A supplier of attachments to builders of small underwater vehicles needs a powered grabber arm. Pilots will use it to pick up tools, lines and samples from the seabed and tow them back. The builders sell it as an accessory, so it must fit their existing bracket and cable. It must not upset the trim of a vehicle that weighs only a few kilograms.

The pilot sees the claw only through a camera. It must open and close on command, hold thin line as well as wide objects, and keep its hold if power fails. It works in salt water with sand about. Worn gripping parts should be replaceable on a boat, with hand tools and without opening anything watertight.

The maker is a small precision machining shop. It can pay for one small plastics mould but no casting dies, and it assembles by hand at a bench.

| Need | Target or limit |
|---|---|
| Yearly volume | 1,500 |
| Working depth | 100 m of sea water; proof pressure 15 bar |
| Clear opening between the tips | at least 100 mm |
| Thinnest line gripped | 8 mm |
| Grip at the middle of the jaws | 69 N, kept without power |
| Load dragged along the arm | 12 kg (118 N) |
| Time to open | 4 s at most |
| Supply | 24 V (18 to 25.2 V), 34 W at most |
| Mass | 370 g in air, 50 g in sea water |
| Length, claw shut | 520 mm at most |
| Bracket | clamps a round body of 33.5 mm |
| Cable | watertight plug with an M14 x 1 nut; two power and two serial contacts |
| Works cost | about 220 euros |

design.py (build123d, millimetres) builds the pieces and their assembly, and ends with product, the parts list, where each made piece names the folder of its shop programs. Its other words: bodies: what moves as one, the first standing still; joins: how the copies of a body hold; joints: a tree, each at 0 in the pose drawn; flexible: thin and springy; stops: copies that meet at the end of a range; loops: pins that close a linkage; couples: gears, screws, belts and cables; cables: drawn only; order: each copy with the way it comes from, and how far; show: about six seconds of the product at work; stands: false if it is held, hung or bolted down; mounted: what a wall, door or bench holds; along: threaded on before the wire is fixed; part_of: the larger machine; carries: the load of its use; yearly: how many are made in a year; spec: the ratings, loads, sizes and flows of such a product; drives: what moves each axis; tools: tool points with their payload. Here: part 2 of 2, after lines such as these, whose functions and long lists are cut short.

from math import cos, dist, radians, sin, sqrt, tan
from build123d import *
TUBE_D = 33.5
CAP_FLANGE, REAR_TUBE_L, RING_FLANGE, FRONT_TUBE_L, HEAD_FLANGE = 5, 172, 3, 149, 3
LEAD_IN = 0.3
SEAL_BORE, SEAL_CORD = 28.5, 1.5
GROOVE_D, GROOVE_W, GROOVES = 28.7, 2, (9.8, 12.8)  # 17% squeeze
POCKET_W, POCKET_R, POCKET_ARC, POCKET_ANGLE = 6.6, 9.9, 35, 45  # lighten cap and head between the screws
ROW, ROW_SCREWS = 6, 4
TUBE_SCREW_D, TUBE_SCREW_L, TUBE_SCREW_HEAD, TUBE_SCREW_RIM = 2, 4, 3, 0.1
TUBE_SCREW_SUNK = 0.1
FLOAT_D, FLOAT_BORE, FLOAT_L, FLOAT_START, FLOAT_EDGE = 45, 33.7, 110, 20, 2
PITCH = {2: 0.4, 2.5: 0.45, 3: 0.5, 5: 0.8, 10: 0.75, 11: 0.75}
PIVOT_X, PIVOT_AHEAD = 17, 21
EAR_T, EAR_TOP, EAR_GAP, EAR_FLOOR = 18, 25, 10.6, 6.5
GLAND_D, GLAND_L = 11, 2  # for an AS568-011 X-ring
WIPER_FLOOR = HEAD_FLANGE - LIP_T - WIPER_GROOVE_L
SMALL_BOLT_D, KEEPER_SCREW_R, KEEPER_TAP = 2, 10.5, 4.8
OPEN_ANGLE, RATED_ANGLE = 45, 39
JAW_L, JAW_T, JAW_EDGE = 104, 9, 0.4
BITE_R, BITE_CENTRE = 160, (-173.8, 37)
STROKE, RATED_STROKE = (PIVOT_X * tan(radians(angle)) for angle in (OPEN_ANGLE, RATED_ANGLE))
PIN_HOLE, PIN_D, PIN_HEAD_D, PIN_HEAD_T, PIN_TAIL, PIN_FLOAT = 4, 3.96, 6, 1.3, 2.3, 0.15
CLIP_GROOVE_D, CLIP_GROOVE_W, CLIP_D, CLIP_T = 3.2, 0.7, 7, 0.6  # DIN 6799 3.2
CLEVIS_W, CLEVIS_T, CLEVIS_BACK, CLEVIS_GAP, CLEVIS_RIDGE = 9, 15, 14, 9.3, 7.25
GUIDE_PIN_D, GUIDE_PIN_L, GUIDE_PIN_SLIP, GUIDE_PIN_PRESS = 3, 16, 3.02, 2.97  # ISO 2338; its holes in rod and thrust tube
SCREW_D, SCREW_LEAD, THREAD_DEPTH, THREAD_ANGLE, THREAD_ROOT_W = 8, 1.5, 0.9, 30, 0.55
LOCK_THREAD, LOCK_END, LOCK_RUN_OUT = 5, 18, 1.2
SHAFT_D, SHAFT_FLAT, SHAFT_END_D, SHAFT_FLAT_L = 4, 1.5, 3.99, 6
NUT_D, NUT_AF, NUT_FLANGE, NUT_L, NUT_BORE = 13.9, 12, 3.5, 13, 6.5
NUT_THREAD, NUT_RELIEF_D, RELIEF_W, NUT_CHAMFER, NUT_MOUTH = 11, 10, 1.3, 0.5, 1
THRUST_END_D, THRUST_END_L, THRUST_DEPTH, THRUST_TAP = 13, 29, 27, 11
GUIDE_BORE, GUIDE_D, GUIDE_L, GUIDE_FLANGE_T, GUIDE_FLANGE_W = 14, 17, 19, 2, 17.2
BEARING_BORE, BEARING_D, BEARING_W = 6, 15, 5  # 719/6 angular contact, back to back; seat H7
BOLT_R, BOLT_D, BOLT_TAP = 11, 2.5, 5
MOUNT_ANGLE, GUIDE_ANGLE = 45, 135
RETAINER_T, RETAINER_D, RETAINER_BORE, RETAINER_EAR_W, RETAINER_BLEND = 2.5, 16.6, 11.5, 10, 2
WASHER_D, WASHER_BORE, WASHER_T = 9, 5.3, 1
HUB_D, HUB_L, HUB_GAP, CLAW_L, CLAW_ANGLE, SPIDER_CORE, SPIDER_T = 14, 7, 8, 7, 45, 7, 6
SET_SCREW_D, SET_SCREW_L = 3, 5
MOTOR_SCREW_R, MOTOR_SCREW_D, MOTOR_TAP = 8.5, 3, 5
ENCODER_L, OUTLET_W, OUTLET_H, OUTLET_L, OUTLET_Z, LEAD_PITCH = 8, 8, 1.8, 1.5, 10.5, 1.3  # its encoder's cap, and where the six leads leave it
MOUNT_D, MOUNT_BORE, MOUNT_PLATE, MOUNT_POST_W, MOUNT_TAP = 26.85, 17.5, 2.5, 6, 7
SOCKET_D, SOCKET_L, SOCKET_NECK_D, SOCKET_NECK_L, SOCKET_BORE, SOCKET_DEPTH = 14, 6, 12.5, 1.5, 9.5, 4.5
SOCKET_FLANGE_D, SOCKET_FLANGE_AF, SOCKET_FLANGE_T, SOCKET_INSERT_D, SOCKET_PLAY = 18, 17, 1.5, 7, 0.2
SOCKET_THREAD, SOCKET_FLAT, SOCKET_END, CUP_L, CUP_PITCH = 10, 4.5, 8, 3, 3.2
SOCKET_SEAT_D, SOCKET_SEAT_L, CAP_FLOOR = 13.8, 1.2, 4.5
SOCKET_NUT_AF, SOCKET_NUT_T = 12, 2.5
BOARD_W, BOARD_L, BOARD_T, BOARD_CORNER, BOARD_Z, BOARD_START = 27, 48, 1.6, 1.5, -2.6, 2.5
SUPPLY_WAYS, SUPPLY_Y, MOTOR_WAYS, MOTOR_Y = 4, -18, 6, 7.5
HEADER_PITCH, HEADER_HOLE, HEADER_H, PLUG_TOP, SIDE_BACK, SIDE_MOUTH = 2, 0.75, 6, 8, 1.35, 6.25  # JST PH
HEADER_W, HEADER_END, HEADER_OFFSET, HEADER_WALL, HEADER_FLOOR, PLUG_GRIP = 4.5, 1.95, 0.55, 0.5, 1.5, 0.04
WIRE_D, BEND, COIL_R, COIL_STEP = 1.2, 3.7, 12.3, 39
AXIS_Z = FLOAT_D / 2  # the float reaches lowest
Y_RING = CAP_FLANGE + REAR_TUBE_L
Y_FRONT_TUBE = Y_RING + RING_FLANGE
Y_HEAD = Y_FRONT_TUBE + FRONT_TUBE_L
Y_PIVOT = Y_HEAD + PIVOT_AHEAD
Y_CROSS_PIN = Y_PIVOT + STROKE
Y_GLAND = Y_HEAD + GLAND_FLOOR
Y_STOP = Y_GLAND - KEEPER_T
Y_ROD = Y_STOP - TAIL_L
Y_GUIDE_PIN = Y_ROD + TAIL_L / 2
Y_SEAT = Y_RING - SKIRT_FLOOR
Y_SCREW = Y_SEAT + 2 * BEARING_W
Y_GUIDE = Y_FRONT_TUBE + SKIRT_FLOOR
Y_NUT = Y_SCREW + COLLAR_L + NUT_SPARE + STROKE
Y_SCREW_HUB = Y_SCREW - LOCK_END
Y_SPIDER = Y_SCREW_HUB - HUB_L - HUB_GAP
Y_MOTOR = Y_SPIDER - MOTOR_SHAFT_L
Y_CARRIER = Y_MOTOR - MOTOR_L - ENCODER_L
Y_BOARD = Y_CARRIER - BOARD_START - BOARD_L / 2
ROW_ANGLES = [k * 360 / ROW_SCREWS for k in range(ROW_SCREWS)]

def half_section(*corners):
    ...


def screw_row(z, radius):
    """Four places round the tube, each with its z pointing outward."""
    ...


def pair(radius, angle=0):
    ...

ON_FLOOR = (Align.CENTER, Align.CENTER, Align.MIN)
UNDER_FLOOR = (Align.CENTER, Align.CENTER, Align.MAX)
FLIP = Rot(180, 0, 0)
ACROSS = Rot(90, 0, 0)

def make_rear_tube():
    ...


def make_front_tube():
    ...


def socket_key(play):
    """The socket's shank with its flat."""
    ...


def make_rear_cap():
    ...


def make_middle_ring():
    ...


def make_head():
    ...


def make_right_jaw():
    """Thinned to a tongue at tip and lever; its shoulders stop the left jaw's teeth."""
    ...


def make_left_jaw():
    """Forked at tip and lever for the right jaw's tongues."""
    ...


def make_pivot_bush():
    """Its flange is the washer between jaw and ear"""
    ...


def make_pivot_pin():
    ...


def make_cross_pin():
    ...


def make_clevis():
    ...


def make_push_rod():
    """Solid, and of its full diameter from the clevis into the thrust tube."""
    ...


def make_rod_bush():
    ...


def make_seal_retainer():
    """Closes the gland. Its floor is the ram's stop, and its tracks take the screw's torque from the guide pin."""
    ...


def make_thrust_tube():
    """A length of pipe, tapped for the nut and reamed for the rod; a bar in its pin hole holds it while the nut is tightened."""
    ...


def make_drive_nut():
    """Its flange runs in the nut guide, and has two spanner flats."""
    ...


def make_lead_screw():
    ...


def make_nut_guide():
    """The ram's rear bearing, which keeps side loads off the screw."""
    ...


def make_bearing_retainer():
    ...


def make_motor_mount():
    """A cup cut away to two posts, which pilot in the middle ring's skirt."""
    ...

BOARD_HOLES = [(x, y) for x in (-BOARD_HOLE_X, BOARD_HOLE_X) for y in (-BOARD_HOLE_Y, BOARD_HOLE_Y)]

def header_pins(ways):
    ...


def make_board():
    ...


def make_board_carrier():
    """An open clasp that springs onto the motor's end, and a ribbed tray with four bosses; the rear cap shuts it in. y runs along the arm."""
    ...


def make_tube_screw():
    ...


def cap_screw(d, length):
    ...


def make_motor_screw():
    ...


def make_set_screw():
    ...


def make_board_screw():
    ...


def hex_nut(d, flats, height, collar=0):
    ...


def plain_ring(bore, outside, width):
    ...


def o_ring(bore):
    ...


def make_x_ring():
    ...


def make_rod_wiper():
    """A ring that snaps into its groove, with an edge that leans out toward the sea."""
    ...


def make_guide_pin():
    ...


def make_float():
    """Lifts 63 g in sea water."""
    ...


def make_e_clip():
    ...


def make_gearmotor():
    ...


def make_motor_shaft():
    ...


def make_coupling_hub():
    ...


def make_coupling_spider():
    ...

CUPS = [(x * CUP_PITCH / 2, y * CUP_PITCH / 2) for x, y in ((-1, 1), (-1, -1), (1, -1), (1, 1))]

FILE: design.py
def make_socket():
    mouth, floor = -SOCKET_L, SOCKET_DEPTH - SOCKET_L
    with BuildPart() as socket:
        revolve(half_section(
            (0, mouth + 1), (SOCKET_INSERT_D / 2, mouth + 1), (SOCKET_INSERT_D / 2, floor), (SOCKET_BORE / 2, floor), (SOCKET_BORE / 2, mouth, LEAD_IN),
            (SOCKET_D / 2, mouth, 0.5), (SOCKET_D / 2, -SOCKET_NECK_L, LEAD_IN), (SOCKET_NECK_D / 2, -SOCKET_NECK_L), (SOCKET_NECK_D / 2, 0),
            (SOCKET_FLANGE_D / 2, 0), (SOCKET_FLANGE_D / 2, SOCKET_FLANGE_T), (SOCKET_THREAD / 2, SOCKET_FLANGE_T),
            (SOCKET_THREAD / 2, SOCKET_FLANGE_T + SOCKET_SEAT_L), (0, SOCKET_FLANGE_T + SOCKET_SEAT_L)), Axis.Z)
        extrude(Pos(0, 0, SOCKET_FLANGE_T + SOCKET_SEAT_L) * socket_key(-0.04), SOCKET_END - SOCKET_FLANGE_T - SOCKET_SEAT_L)
        with Locations(*pair(SOCKET_FLANGE_AF / 2 + 1)):  # spanner flats
            Box(2, SOCKET_FLANGE_D, SOCKET_FLANGE_T, align=ON_FLOOR, mode=Mode.SUBTRACT)
        with Locations(*[(x, y, SOCKET_END) for x, y in CUPS]):  # solder cups
            Cylinder(0.8, CUP_L, align=ON_FLOOR)
        with Locations(*[(x, y, mouth) for x, y in CUPS]):  # contacts
            Cylinder(0.5, SOCKET_DEPTH, align=ON_FLOOR, mode=Mode.SUBTRACT)
        with Locations((0, -SOCKET_INSERT_D / 2, mouth)):  # keyway
            Cylinder(0.7, SOCKET_DEPTH, align=ON_FLOOR, mode=Mode.SUBTRACT)
    return socket.part


def header_length(ways):
    return (ways - 1) * HEADER_PITCH + 2 * HEADER_END


SIDE_ENTRY = Pos(0, HEADER_H - SIDE_MOUTH, HEADER_W / 2 + HEADER_OFFSET) * ACROSS


def shroud(ways):
    length = header_length(ways)
    with BuildPart() as part:
        with Locations((0, -HEADER_OFFSET)):
            Box(length, HEADER_W, HEADER_H, align=ON_FLOOR)
        with Locations((0, -HEADER_OFFSET, HEADER_FLOOR)):
            Box(length - 2 * HEADER_WALL, HEADER_W - 2 * HEADER_WALL, HEADER_H, align=ON_FLOOR, mode=Mode.SUBTRACT)
            Box(length / 3, HEADER_W, HEADER_H, align=(Align.CENTER, Align.MIN, Align.MIN), mode=Mode.SUBTRACT)  # key
    return part.part


def header(ways, side_entry=False):
    with BuildPart() as part:
        with Locations(SIDE_ENTRY if side_entry else Pos()):
            add(shroud(ways))
        if side_entry:
            with Locations((0, SIDE_BACK)):
                Box(header_length(ways), SIDE_BACK + SIDE_MOUTH - HEADER_H, HEADER_W, align=(Align.CENTER, Align.MAX, Align.MIN))
        with Locations(*[(x, 0) for x in header_pins(ways)]):
            Cylinder(0.25, 3.4, align=UNDER_FLOOR)
    return part.part


def plug(ways):
    length = header_length(ways)
    with BuildPart() as part:
        with Locations((0, -HEADER_OFFSET, HEADER_FLOOR)):
            Box(length - 2 * HEADER_WALL + PLUG_GRIP, HEADER_W - 2 * HEADER_WALL + PLUG_GRIP, PLUG_TOP - HEADER_FLOOR, align=ON_FLOOR)
            Box(length / 3, HEADER_W / 2, PLUG_TOP - HEADER_FLOOR, align=(Align.CENTER, Align.MIN, Align.MIN))
        with Locations((0, -HEADER_OFFSET, PLUG_TOP)):
            Box(length, HEADER_W, 1, align=UNDER_FLOOR)
    return part.part


# ---------------------------------------------------------------- assembly

def at(y, angle=0):
    """On the tube's axis, with the piece's z toward the claw."""
    return Pos(0, y, AXIS_Z) * Rot(-90, 0, 0) * Rot(0, 0, angle)


def bolts(y, radius, angle, turn=Rot()):
    return [at(y) * Pos(x, z) * turn for x, z in pair(radius, angle)]


RIGHT_JAW = Pos(PIVOT_X, Y_PIVOT, AXIS_Z) * Rot(0, 0, -OPEN_ANGLE)
LEFT_JAW = Pos(-PIVOT_X, Y_PIVOT, AXIS_Z) * Rot(0, 0, OPEN_ANGLE) * Rot(0, 180, 0)
BOARD = Pos(0, Y_BOARD, AXIS_Z + BOARD_Z)
SUPPLY_HEADER, MOTOR_HEADER = BOARD * Pos(0, SUPPLY_Y, BOARD_T), BOARD * Pos(0, MOTOR_Y, BOARD_T)
PINS = [(PIVOT_X, Y_PIVOT, EAR_T), (-PIVOT_X, Y_PIVOT, EAR_T), (0, Y_CROSS_PIN, CLEVIS_T)]
SHOULDERS = [(CAP_FLANGE, 1), (Y_RING, -1), (Y_FRONT_TUBE, 1), (Y_HEAD, -1)]
HUBS = [at(Y_SCREW_HUB, GUIDE_ANGLE) * FLIP, at(Y_SPIDER - HUB_L, GUIDE_ANGLE)]

if __name__ == "__main__":
    tube_screw, spigot_ring, pivot_bush, pivot_pin, e_clip = make_tube_screw(), o_ring(SEAL_BORE), make_pivot_bush(), make_pivot_pin(), make_e_clip()
    inner_ring, outer_ring = plain_ring(BEARING_BORE, 8.9, BEARING_W), plain_ring(9.3, BEARING_D, BEARING_W)
    hub, set_screw, motor_screw, board_screw = make_coupling_hub(), make_set_screw(), make_motor_screw(), make_board_screw()
    short_bolt, long_bolt, keeper_screw = cap_screw(BOLT_D, 6), cap_screw(BOLT_D, 25), cap_screw(SMALL_BOLT_D, 6)
    assembly = Compound(children=[
        at(CAP_FLANGE) * make_rear_tube(),  # Rear tube-1
        at(Y_FRONT_TUBE) * make_front_tube(),  # Front tube-1
        at(0) * make_rear_cap(),  # Rear cap-1
        at(Y_RING) * make_middle_ring(),  # Middle ring-1
        at(Y_HEAD) * make_head(),  # Head-1
        at(Y_FRONT_TUBE + FLOAT_START) * make_float(),  # Float-1
        *[at(y + way * ROW) * place * tube_screw for y, way in SHOULDERS for place in screw_row(0, TUBE_D / 2 - TUBE_SCREW_SUNK)],  # Tube screw
        *[at(y + way * groove) * spigot_ring for y, way in SHOULDERS for groove in GROOVES],  # Spigot O-ring
        RIGHT_JAW * make_right_jaw(),  # Right jaw-1
        LEFT_JAW * make_left_jaw(),  # Left jaw-1
        *[Pos(x, Y_PIVOT, AXIS_Z) * side * Pos(0, 0, JAW_T / 2) * pivot_bush for x in (PIVOT_X, -PIVOT_X) for side in (Rot(), FLIP)],  # Pivot bush
        *[Pos(x, y, AXIS_Z + grip / 2) * pivot_pin for x, y, grip in PINS[:2]],  # Pivot pin
        Pos(0, Y_CROSS_PIN, AXIS_Z + CLEVIS_T / 2) * make_cross_pin(),  # Cross pin-1
        *[Pos(x, y, AXIS_Z - grip / 2 - PIN_FLOAT - (CLIP_GROOVE_W + CLIP_T) / 2) * Rot(0, 0, -90) * e_clip for x, y, grip in PINS],  # E-clip
        Pos(0, Y_CROSS_PIN, AXIS_Z) * make_clevis(),  # Clevis-1
        at(Y_ROD) * make_push_rod(),  # Push rod-1
        Pos(0, Y_GUIDE_PIN, AXIS_Z - GUIDE_PIN_L / 2) * make_guide_pin(),  # Guide pin-1
        at(Y_HEAD + WIPER_FLOOR) * make_rod_wiper(),  # Rod wiper-1
        at(Y_GLAND + GLAND_L) * make_rod_bush(),  # Rod bush-1
        at(Y_GLAND + GLAND_L / 2) * make_x_ring(),  # Rod X-ring-1
        at(Y_GLAND) * make_seal_retainer(),  # Seal retainer-1
        *[place * keeper_screw for place in bolts(Y_STOP, KEEPER_SCREW_R, POCKET_ANGLE, FLIP)],  # Gland screw
        at(Y_NUT + NUT_FLANGE) * make_thrust_tube(),  # Thrust tube-1
        at(Y_NUT, GUIDE_ANGLE) * make_drive_nut(),  # Drive nut-1
        at(Y_GUIDE, GUIDE_ANGLE) * make_nut_guide(),  # Nut guide-1
        at(Y_SCREW, GUIDE_ANGLE) * make_lead_screw(),  # Lead screw-1
        *[at(Y_SCREW - k * BEARING_W) * inner_ring for k in (1, 2)],  # Bearing inner ring
        *[at(Y_SCREW - k * BEARING_W) * outer_ring for k in (1, 2)],  # Bearing outer ring
        at(Y_SEAT - WASHER_T) * plain_ring(WASHER_BORE, WASHER_D, WASHER_T),  # Washer-1
        at(Y_SEAT - WASHER_T) * FLIP * hex_nut(LOCK_THREAD, 8, 4.7, 1.5),  # Locknut-1
        at(Y_SEAT - RETAINER_T, GUIDE_ANGLE) * make_bearing_retainer(),  # Bearing retainer-1
        *[place * short_bolt for place in bolts(Y_SEAT - RETAINER_T, BOLT_R, GUIDE_ANGLE, FLIP) + bolts(Y_GUIDE + GUIDE_FLANGE_T, BOLT_R, GUIDE_ANGLE)],  # Ring screw
        *[place * hub for place in HUBS],  # Coupling hub
        *[place * Pos(SHAFT_FLAT + SET_SCREW_L, 0, HUB_L / 2) * Rot(0, 90, 0) * set_screw for place in HUBS],  # Set screw
        at(Y_SPIDER, GUIDE_ANGLE) * make_coupling_spider(),  # Coupling spider-1
        at(Y_MOTOR, MOUNT_ANGLE) * make_motor_mount(),  # Motor mount-1
        *[place * long_bolt for place in bolts(Y_GUIDE, BOLT_R, MOUNT_ANGLE)],  # Mount screw
        at(Y_MOTOR, MOUNT_ANGLE) * make_gearmotor(),  # Gearmotor-1
        at(Y_MOTOR, GUIDE_ANGLE) * make_motor_shaft(),  # Motor shaft-1
        *[place * motor_screw for place in bolts(Y_MOTOR + MOUNT_PLATE, MOTOR_SCREW_R, MOUNT_ANGLE + 90)],  # Motor screw
        at(0) * make_socket(),  # Socket-1
        at(SOCKET_FLANGE_T + SOCKET_SEAT_L / 2) * o_ring(SOCKET_THREAD),  # Socket O-ring-1
        at(CAP_FLOOR) * hex_nut(SOCKET_THREAD, SOCKET_NUT_AF, SOCKET_NUT_T),  # Socket nut-1
        Pos(0, Y_CARRIER, AXIS_Z) * make_board_carrier(),  # Board carrier-1
        BOARD * make_board(),  # Board-1
        *[BOARD * Pos(x, y, BOARD_T) * board_screw for x, y in BOARD_HOLES],  # Board screw
        SUPPLY_HEADER * header(SUPPLY_WAYS, side_entry=True),  # Supply header-1
        SUPPLY_HEADER * SIDE_ENTRY * plug(SUPPLY_WAYS),  # Supply plug-1
        MOTOR_HEADER * header(MOTOR_WAYS),  # Motor header-1
        MOTOR_HEADER * plug(MOTOR_WAYS),  # Motor plug-1
    ])


# ---------------------------------------------------------------- product

def thread(male, d, start, end):
    return {"male": male, "d": d, "pitch": PITCH[d], "from": start, "to": end}


def made(folder, material, finish, **more):
    return {"folder": folder, "material": material, "finish": finish, **more}


def copies(name, *numbers):
    return [f"{name}-{n}" for n in numbers]


def put(names, way=None, travel=0, **more):
    step = {"put": [names] if isinstance(names, str) else names, **more}
    return {**step, "from": way, "travel": travel} if way else step


def put_row(row):
    return [put(f"Tube screw-{row * ROW_SCREWS + k + 1}", [round(cos(radians(a))), 0, -round(sin(radians(a)))], 8) for k, a in enumerate(ROW_ANGLES)]


def wire(colour, *way):
    return {"d": WIRE_D, "finish": f"{colour} plastic", "through": [["housing", [x, y, AXIS_Z + z], heading] for (x, y, z), heading in way]}


def supply_wire(colour, pin, start, steps):
    """From the solder cup at that angle, round the inside of the rear cap's skirt, into the plug."""
    cup, first, last = CUP_PITCH / sqrt(2), Y_CUPS + BEND, Y_SUPPLY - BEND
    outward = lambda angle: [cos(radians(start + angle)), 0, sin(radians(start + angle))]
    on = lambda radius, angle, y: (radius * outward(angle)[0], y, radius * outward(angle)[2])
    coil = [(on(COIL_R, COIL_STEP * (k + 1), first + (last - first) * k / 5), outward(COIL_STEP * (k + 1) + 90)) for k in range(steps)]
    x, y, z = on(BEND, 270, last)
    return wire(colour, (on(cup, 0, Y_CUPS), FRONT), (on(cup + BEND, 0, first), outward(0)), *coil, ((pin + x, y, SUPPLY_Z + z), outward(90)), ((pin, Y_SUPPLY, SUPPLY_Z), FRONT))


def motor_wire(colour, pin):
    """From the encoder's outlet, in a bow over the board, down into the plug."""
    return wire(colour, ((pin * LEAD_PITCH / HEADER_PITCH, Y_CARRIER - OUTLET_L, OUTLET_Z), REAR), ((pin, Y_OUTPUT + BEND, PLUG_Z + BEND), REAR), ((pin, Y_OUTPUT, PLUG_Z), DOWN))


ALLOY, JAW_ALLOY, STAINLESS, ACETAL, BLACK = "aluminium 6061-T6", "aluminium 7075-T7351", "stainless steel 316", "acetal (POM)", "#1c1c1e anodised"
GEARMOTOR = "brushed gear motor 25D x 52 with two-channel Hall encoder, 24 V 8 W, 47:1 steel gears, 200 rpm, 0.4 N m rated, 0.8 N m briefly at 1.4 A"
BEARING = "angular contact ball bearing 719/6 AC, 6 x 15 x 5, 25 degrees"
FRONT, REAR, UP, DOWN = [0, 1, 0], [0, -1, 0], [0, 0, 1], [0, 0, -1]
SET_SCREW_WAY = [cos(radians(GUIDE_ANGLE)), 0, -sin(radians(GUIDE_ANGLE))]
OPEN_COS, OPEN_SIN = cos(radians(OPEN_ANGLE)), sin(radians(OPEN_ANGLE))
SCREW_TURN, RATED_TURN = 360 * STROKE / SCREW_LEAD, 360 * RATED_STROKE / SCREW_LEAD
SPEED = 1140  # degrees a second
GRIP, DRAG = 69, 118  # N, at the middle of the jaws and along the arm
CROSS_PIN = [0, Y_CROSS_PIN, AXIS_Z]
PLUG_Z, SUPPLY_Z = BOARD_Z + BOARD_T + PLUG_TOP, BOARD_Z + BOARD_T + HEADER_W / 2
Y_CUPS, Y_SUPPLY, Y_OUTPUT = SOCKET_END + CUP_L, Y_BOARD + SUPPLY_Y - SIDE_MOUTH + HEADER_H - PLUG_TOP, Y_BOARD + MOTOR_Y - HEADER_OFFSET

product = {
    "name": "Underwater ROV grabber arm",
    "yearly": 1500,
    "pieces": {
        "Rear tube": made("rear_tube", ALLOY, BLACK),
        "Front tube": made("front_tube", ALLOY, BLACK),
        "Rear cap": made("rear_cap", ALLOY, BLACK),
        "Middle ring": made("middle_ring", ALLOY, BLACK),
        "Head": made("head", ALLOY, "#303032 anodised"),
        "Right jaw": made("right_jaw", JAW_ALLOY, "#5a5a5c anodised"),
        "Left jaw": made("left_jaw", JAW_ALLOY, "#5a5a5c anodised"),
        "Pivot bush": made("pivot_bush", ACETAL, "black plastic"),
        # The three pins and the rod are turned from cold-drawn bar, 400 MPa proof stress, which is listed as plain 316
        "Pivot pin": made("pivot_pin", STAINLESS, "stainless steel"),
        "Cross pin": made("cross_pin", STAINLESS, "stainless steel"),
        "Clevis": made("clevis", STAINLESS, "stainless steel"),
        "Push rod": made("push_rod", STAINLESS, "#38383a polished stainless steel"),  # a dark mirror: Ra 0.2 and passivated, with no coat
        "Rod bush": made("rod_bush", ACETAL, "black plastic"),
        "Seal retainer": made("seal_retainer", ACETAL, "white plastic"),
        "Thrust tube": made("thrust_tube", ALLOY, "aluminium", threads=[thread(False, NUT_THREAD, [0, 0, 0], [0, 0, THRUST_TAP])]),
        "Drive nut": made("drive_nut", "phosphor bronze", "bronze", threads=[thread(True, NUT_THREAD, [0, 0, NUT_L], [0, 0, NUT_FLANGE + RELIEF_W])]),
        "Nut guide": made("nut_guide", ACETAL, "white plastic"),
        "Lead screw": made("lead_screw", "stainless steel 303", "stainless steel"),
        "Bearing retainer": made("bearing_retainer", ALLOY, "aluminium"),
        "Motor mount": made("motor_mount", ALLOY, "aluminium"),
        "Board carrier": made("board_carrier", "PA6-GF30", "black plastic"),
        "Board": made("board", "FR4", "green"),
        "Gearmotor": {"bought": GEARMOTOR, "material": "steel", "finish": "zinc steel", "grams": 87,
                      "threads": [thread(False, MOTOR_SCREW_D, [x, y, 0], [x, y, -MOTOR_TAP]) for x, y in pair(MOTOR_SCREW_R, 90)]},
        "Motor shaft": {"bought": GEARMOTOR, "material": "steel", "finish": "steel", "grams": 2},
        "Coupling hub": {"bought": "jaw coupling hub size 7, 14 mm, bore 4, 2 N m", "material": "aluminium", "finish": "aluminium", "grams": 3,
                         "threads": [thread(False, SET_SCREW_D, [HUB_D / 2, 0, HUB_L / 2], [SHAFT_FLAT, 0, HUB_L / 2])]},
        "Coupling spider": {"bought": "jaw coupling spider size 7, polyurethane 98 Shore A", "material": "TPU", "finish": "red rubber", "grams": 0.7},
        "Bearing inner ring": {"bought": BEARING, "material": "bearing steel 100Cr6", "finish": "steel", "grams": 1.2},
        "Bearing outer ring": {"bought": BEARING, "material": "bearing steel 100Cr6", "finish": "steel", "grams": 2.7},
        "Washer": {"bought": "small washer ISO 7092 5.3 x 9 x 1", "material": "stainless steel 304", "finish": "stainless steel", "grams": 0.3},
        "Locknut": {"bought": "ISO7040 M5"},
        "Set screw": {"bought": "ISO4026 M3x5"},
        "Motor screw": {"bought": "ISO7380 M3x6"},
        "Mount screw": {"bought": "ISO4762 M2.5x25"},
        "Ring screw": {"bought": "ISO4762 M2.5x6"},
        "Gland screw": {"bought": "ISO4762 M2x6"},
        "Guide pin": {"bought": "ISO2338 3x16"},
        "Board screw": {"bought": "TAPPING 2.2x6.5"},
        "Tube screw": {"bought": "countersunk screw M2x4, 3 mm head, cross recess, JCIS 10-70, A4 stainless", "material": STAINLESS, "finish": "blackened steel", "grams": 0.1,
                       "threads": [thread(True, TUBE_SCREW_D, [0, 0, -0.6], [0, 0, -TUBE_SCREW_L])]},
        "E-clip": {"bought": "DIN6799 3.2", "material": STAINLESS, "finish": "stainless steel", "flexible": True},
        "Spigot O-ring": {"bought": "ORING 28.5x1.5", "material": "rubber NBR"},
        "Socket O-ring": {"bought": "ORING 10x1.5", "material": "rubber NBR"},
        "Rod X-ring": {"bought": "X-ring 7.65 x 1.78 (AS568-011), NBR 70", "material": "rubber NBR", "finish": "black rubber", "grams": 0.1},
        # The room between wiper and X-ring is packed with silicone grease
        "Rod wiper": {"bought": "snap-in rod wiper 8 x 12 x 2, polyurethane 90 Shore A", "material": "TPU", "finish": "black rubber", "grams": 0.2},
        "Float": {"bought": "subsea foam sleeve 33.7 x 45 x 110 with an 8 mm land, rigid polyurethane 200 kg/m3, 20 bar", "material": "polyurethane foam", "finish": "black plastic", "grams": 15},
        "Socket": {"bought": "watertight panel socket, 4 contacts, 60 V 5 A, 15 bar, M14x1 coupling, M10x0.75 shank", "material": "aluminium", "finish": BLACK, "grams": 6,
                   "threads": [thread(True, SOCKET_THREAD, [0, 0, SOCKET_END], [0, 0, SOCKET_FLANGE_T + SOCKET_SEAT_L])]},
        "Socket nut": {"bought": "panel nut M10x0.75, 12 across flats", "material": "brass", "finish": "brass", "grams": 1,
                       "threads": [thread(False, SOCKET_THREAD, [0, 0, 0], [0, 0, SOCKET_NUT_T])]},
        "Supply header": {"bought": "JST PH side-entry header S4B-PH-K, 2 A", "material": "PA6", "finish": "white plastic", "grams": 0.3},
        "Supply plug": {"bought": "JST PH plug PHR-4, 2 A", "material": "PA6", "finish": "white plastic", "grams": 0.3},
        "Motor header": {"bought": "JST PH header B6B-PH-K, 2 A", "material": "PA6", "finish": "white plastic", "grams": 0.4},
        "Motor plug": {"bought": "JST PH plug PHR-6, 2 A", "material": "PA6", "finish": "white plastic", "grams": 0.4},
    },
    "bodies": {
        "housing": ["Rear tube-1"],
        "spindle": ["Lead screw-1", *copies("Bearing inner ring", 1, 2), "Washer-1", "Locknut-1", *copies("Coupling hub", 1, 2), *copies("Set screw", 1, 2), "Coupling spider-1", "Motor shaft-1"],
        "ram": ["Drive nut-1", "Thrust tube-1", "Guide pin-1", "Push rod-1", "Clevis-1", "Cross pin-1", "E-clip-3"],
        "right jaw": ["Right jaw-1", *copies("Pivot bush", 1, 2)],
        "left jaw": ["Left jaw-1", *copies("Pivot bush", 3, 4)],
    },
    # Every metal thread but the locknut's also takes medium threadlocker, which is not listed
    "joins": [
        *[[bush, "Right jaw-1", "press"] for bush in copies("Pivot bush", 1, 2)],
        *[[bush, "Left jaw-1", "press"] for bush in copies("Pivot bush", 3, 4)],
        ["Rod bush-1", "Head-1", "press"],
        ["Clevis-1", "Push rod-1", "weld"],  # by laser, all round and 1.5 deep, in a fixture that holds their two pin holes parallel
        ["Guide pin-1", "Thrust tube-1", "press"],
        ["Float-1", "Front tube-1", "press"],  # by its land, with neutral silicone in the gap ahead of it
        ["Board carrier-1", "Gearmotor-1", "press"],
        *[[ring, "Lead screw-1", "press"] for ring in copies("Bearing inner ring", 1, 2)],
        ["Supply header-1", "Board-1", "solder"], ["Motor header-1", "Board-1", "solder"],
        ["Supply plug-1", "Supply header-1", "press"], ["Motor plug-1", "Motor header-1", "press"],  # held by their friction lock
    ],
    "joints": [
        {"name": "rod", "type": "slide", "on": "housing", "moves": "ram", "at": [0, Y_GLAND, AXIS_Z], "axis": FRONT, "range": [-STROKE, 0]},
        {"name": "screw", "type": "hinge", "on": "housing", "moves": "spindle", "at": [0, Y_SCREW - BEARING_W, AXIS_Z], "axis": FRONT, "range": [0, SCREW_TURN]},
        {"name": "right jaw", "type": "hinge", "on": "housing", "moves": "right jaw", "at": [PIVOT_X, Y_PIVOT, AXIS_Z], "axis": UP, "range": [0, OPEN_ANGLE]},
        {"name": "left jaw", "type": "hinge", "on": "housing", "moves": "left jaw", "at": [-PIVOT_X, Y_PIVOT, AXIS_Z], "axis": DOWN, "range": [0, OPEN_ANGLE]},
    ],
    "loops": [
        {"between": ["right jaw", "ram"], "type": "slot", "at": CROSS_PIN, "axis": UP, "along": [-OPEN_COS, OPEN_SIN, 0]},
        {"between": ["left jaw", "ram"], "type": "slot", "at": CROSS_PIN, "axis": UP, "along": [OPEN_COS, OPEN_SIN, 0]},
    ],
    "couples": [{"follows": "rod", "drive": "screw", "ratio": -SCREW_LEAD / 360, "between": ["Drive nut-1", "Lead screw-1"]}],
    "stops": [
        {"joint": "rod", "at": 0, "between": ["Thrust tube-1", "Seal retainer-1"]},
        {"joint": "rod", "at": -STROKE, "between": ["Left jaw-1", "Right jaw-1"]},
    ],
    # The motor runs nearly free, at 190 rpm: 2.9 s from shut to the rated opening. There the encoder's count stops it, 3.2 mm before the ram's stop.
    # The stop is touched only to set the count, at a fifth of the speed and 0.15 N m. U3 stores the count after each move, and slows the motor before the jaws meet.
    # The screw has lithium grease, friction 0.08 to 0.15: it gives 1230 N or more for each N m, and its 3.8 degree lead locks from 0.064.
    # The grip is calibrated at 0.38 N m, 0.67 A: 460 N on the rod, 69 N at the middle of the shut jaws. The motor is then cut, and the screw holds.
    # On wider objects the limit falls with the count, so that the grip stays 69 N. Opening may take 0.74 N m for 0.3 s, which frees 2 kN from a wedged bar.
    "drives": [{"joint": "screw", "by": ["Gearmotor-1", "Motor shaft-1"], "rated": 0.4, "peak": 0.74, "speed": SPEED, "brake": False}],
    "tools": [{"on": "Right jaw-1", "at": list((RIGHT_JAW * Pos(BITE_CENTRE[0] + BITE_R, JAW_L / 2)).position), "payload_kg": 12}],  # the greatest load that it drags
    # Rails: 24 V (18 to 25.2 V), 1.3 A at most, from the vehicle through socket contacts 1 and 2, 2 A fuse F1 and diode D1; 5 V, 12 mA, from regulator U2.
    # Gearmotor: bridge U1 (DRV8870, 3.6 A), whose limit U3 sets and shunt R1 caps at 1.3 A, through J2 and the red and white 24 AWG leads.
    # Encoder: 5 V through J2 and the blue and black leads; its two channels reach controller U3 by the yellow and green ones.
    # Current sensor: shunt R1, read by U3, which cuts the motor on an object, after 4 s, or when the signal is lost.
    # Commands and stop: the pilot's button, over the serial line on contacts 3 and 4, J1 and U3. The screw locks itself, so there is no brake.
    # The socket's four wires are wound to a coil, which lets the rear cap stand 50 mm off while their plug is put in.
    "cables": [
        *[supply_wire(*lead) for lead in zip(("red", "black", "yellow", "white"), header_pins(SUPPLY_WAYS), (225, 315, 45, 135), (6, 5, 5, 6))],
        *[motor_wire(colour, pin) for colour, pin in zip(("red", "black", "yellow", "green", "blue", "white"), header_pins(MOTOR_WAYS))],
    ],
    "order": [
        put("Middle ring-1"),
        {"group": "spindle", "steps": [
            put("Lead screw-1"),
            put(["Bearing inner ring-1", "Bearing outer ring-1"], REAR, 30), put(["Bearing inner ring-2", "Bearing outer ring-2"], REAR, 25),
            put("Washer-1", REAR, 20), put("Locknut-1", REAR, 20)]},
        put("@spindle", REAR, 62),
        put("Bearing retainer-1", REAR, 20), put(copies("Ring screw", 1, 2), REAR, 15),
        put("Coupling hub-1", REAR, 12), put("Set screw-1", SET_SCREW_WAY, 15),
        {"group": "motor", "steps": [
            put("Motor mount-1"), put(["Gearmotor-1", "Motor shaft-1"], REAR, 15), put(copies("Motor screw", 1, 2), FRONT, 40),
            put("Coupling hub-2", FRONT, 35), put("Set screw-2", SET_SCREW_WAY, 15), put("Coupling spider-1", FRONT, 25)]},
        put("@motor", REAR, 25), put(copies("Mount screw", 1, 2), FRONT, 35),
        put("Nut guide-1", FRONT, 35), put(copies("Ring screw", 3, 4), FRONT, 30), put("Spigot O-ring-5", FRONT, 35), put("Spigot O-ring-6", FRONT, 35),
        {"group": "front", "steps": [
            put("Head-1"), put("Spigot O-ring-7", REAR, 10), put("Spigot O-ring-8", REAR, 10), put("Rod wiper-1", FRONT, 30),
            put("Rod bush-1", REAR, 20), put("Rod X-ring-1", REAR, 15), put("Seal retainer-1", REAR, 15), put(copies("Gland screw", 1, 2), REAR, 40),
            {"group": "rod", "steps": [put("Push rod-1"), put("Clevis-1", FRONT, 5)]},
            put("@rod", FRONT, 55),
            {"group": "thrust tube", "steps": [put("Thrust tube-1"), put("Drive nut-1", REAR, 12)]},
            put("@thrust tube", REAR, 35), put("Guide pin-1", UP, 20), put("Front tube-1", REAR, 130), *put_row(3), put("Float-1", REAR, 140)]},
        put("@front", FRONT, 36, lead=SCREW_LEAD, at=[0, Y_NUT, AXIS_Z]), *put_row(2),  # the motor runs the screw into the nut
        put("Spigot O-ring-3", REAR, 100), put("Spigot O-ring-4", REAR, 100),
        {"group": "carrier", "steps": [
            put("Board carrier-1"),
            {"group": "board", "steps": [put("Board-1"), put(["Supply header-1", "Motor header-1"], UP, 6)]},
            put("@board", UP, 20), put(copies("Board screw", 1, 2, 3, 4), UP, 18)]},
        put("@carrier", REAR, 14), put("Motor plug-1", UP, 12),
        put("Rear tube-1", REAR, 160), *put_row(1), put("Supply plug-1", REAR, 24),
        {"group": "cap", "steps": [
            put("Rear cap-1"), put("Socket O-ring-1", REAR, 6), put("Socket-1", REAR, 16), put("Socket nut-1", FRONT, 20),
            put("Spigot O-ring-1", FRONT, 10), put("Spigot O-ring-2", FRONT, 10)]},
        put("@cap", REAR, 18), *put_row(0),
        {"group": "right jaw", "steps": [put("Right jaw-1"), put("Pivot bush-1", UP, 6), put("Pivot bush-2", DOWN, 6)]},
        put("@right jaw", [OPEN_SIN, OPEN_COS, 0], 30), put("Pivot pin-1", UP, 25), put("E-clip-1", FRONT, 10),
        {"group": "left jaw", "steps": [put("Left jaw-1"), put("Pivot bush-3", UP, 6), put("Pivot bush-4", DOWN, 6)]},
        put("@left jaw", [-OPEN_SIN, OPEN_COS, 0], 30), put("Pivot pin-2", UP, 25), put("E-clip-2", FRONT, 10),
        put("Cross pin-1", UP, 22), put("E-clip-3", FRONT, 10),
    ],
    "show": [{"move": {"screw": SCREW_TURN}, "seconds": round(SCREW_TURN / SPEED, 1), "steady": True}, {"move": {"screw": SCREW_TURN}, "seconds": 0.4},
             {"move": {"screw": SCREW_TURN - RATED_TURN}, "seconds": round(RATED_TURN / SPEED, 1), "steady": True}],
    "carries": [{"on": ["Left jaw-1", "Right jaw-1"], "newtons": DRAG, "way": FRONT}],
    "stands": False,
    "mounted": ["Rear tube-1"],
    "part_of": "underwater vehicle",
    "spec": {"grams": 370, "volts": 24, "watts": 34, "ip": 68,
             "work": [{"drive": "screw", "by": "motor", "out": jaw, "travel": OPEN_ANGLE, "newtons": 2 * GRIP * JAW_L / 2, "rated": 400} for jaw in ("right jaw", "left jaw")],
             "loads": [{"in": "Front tube-1", "bar": 15}, {"in": "Rear tube-1", "bar": 15}]},
}
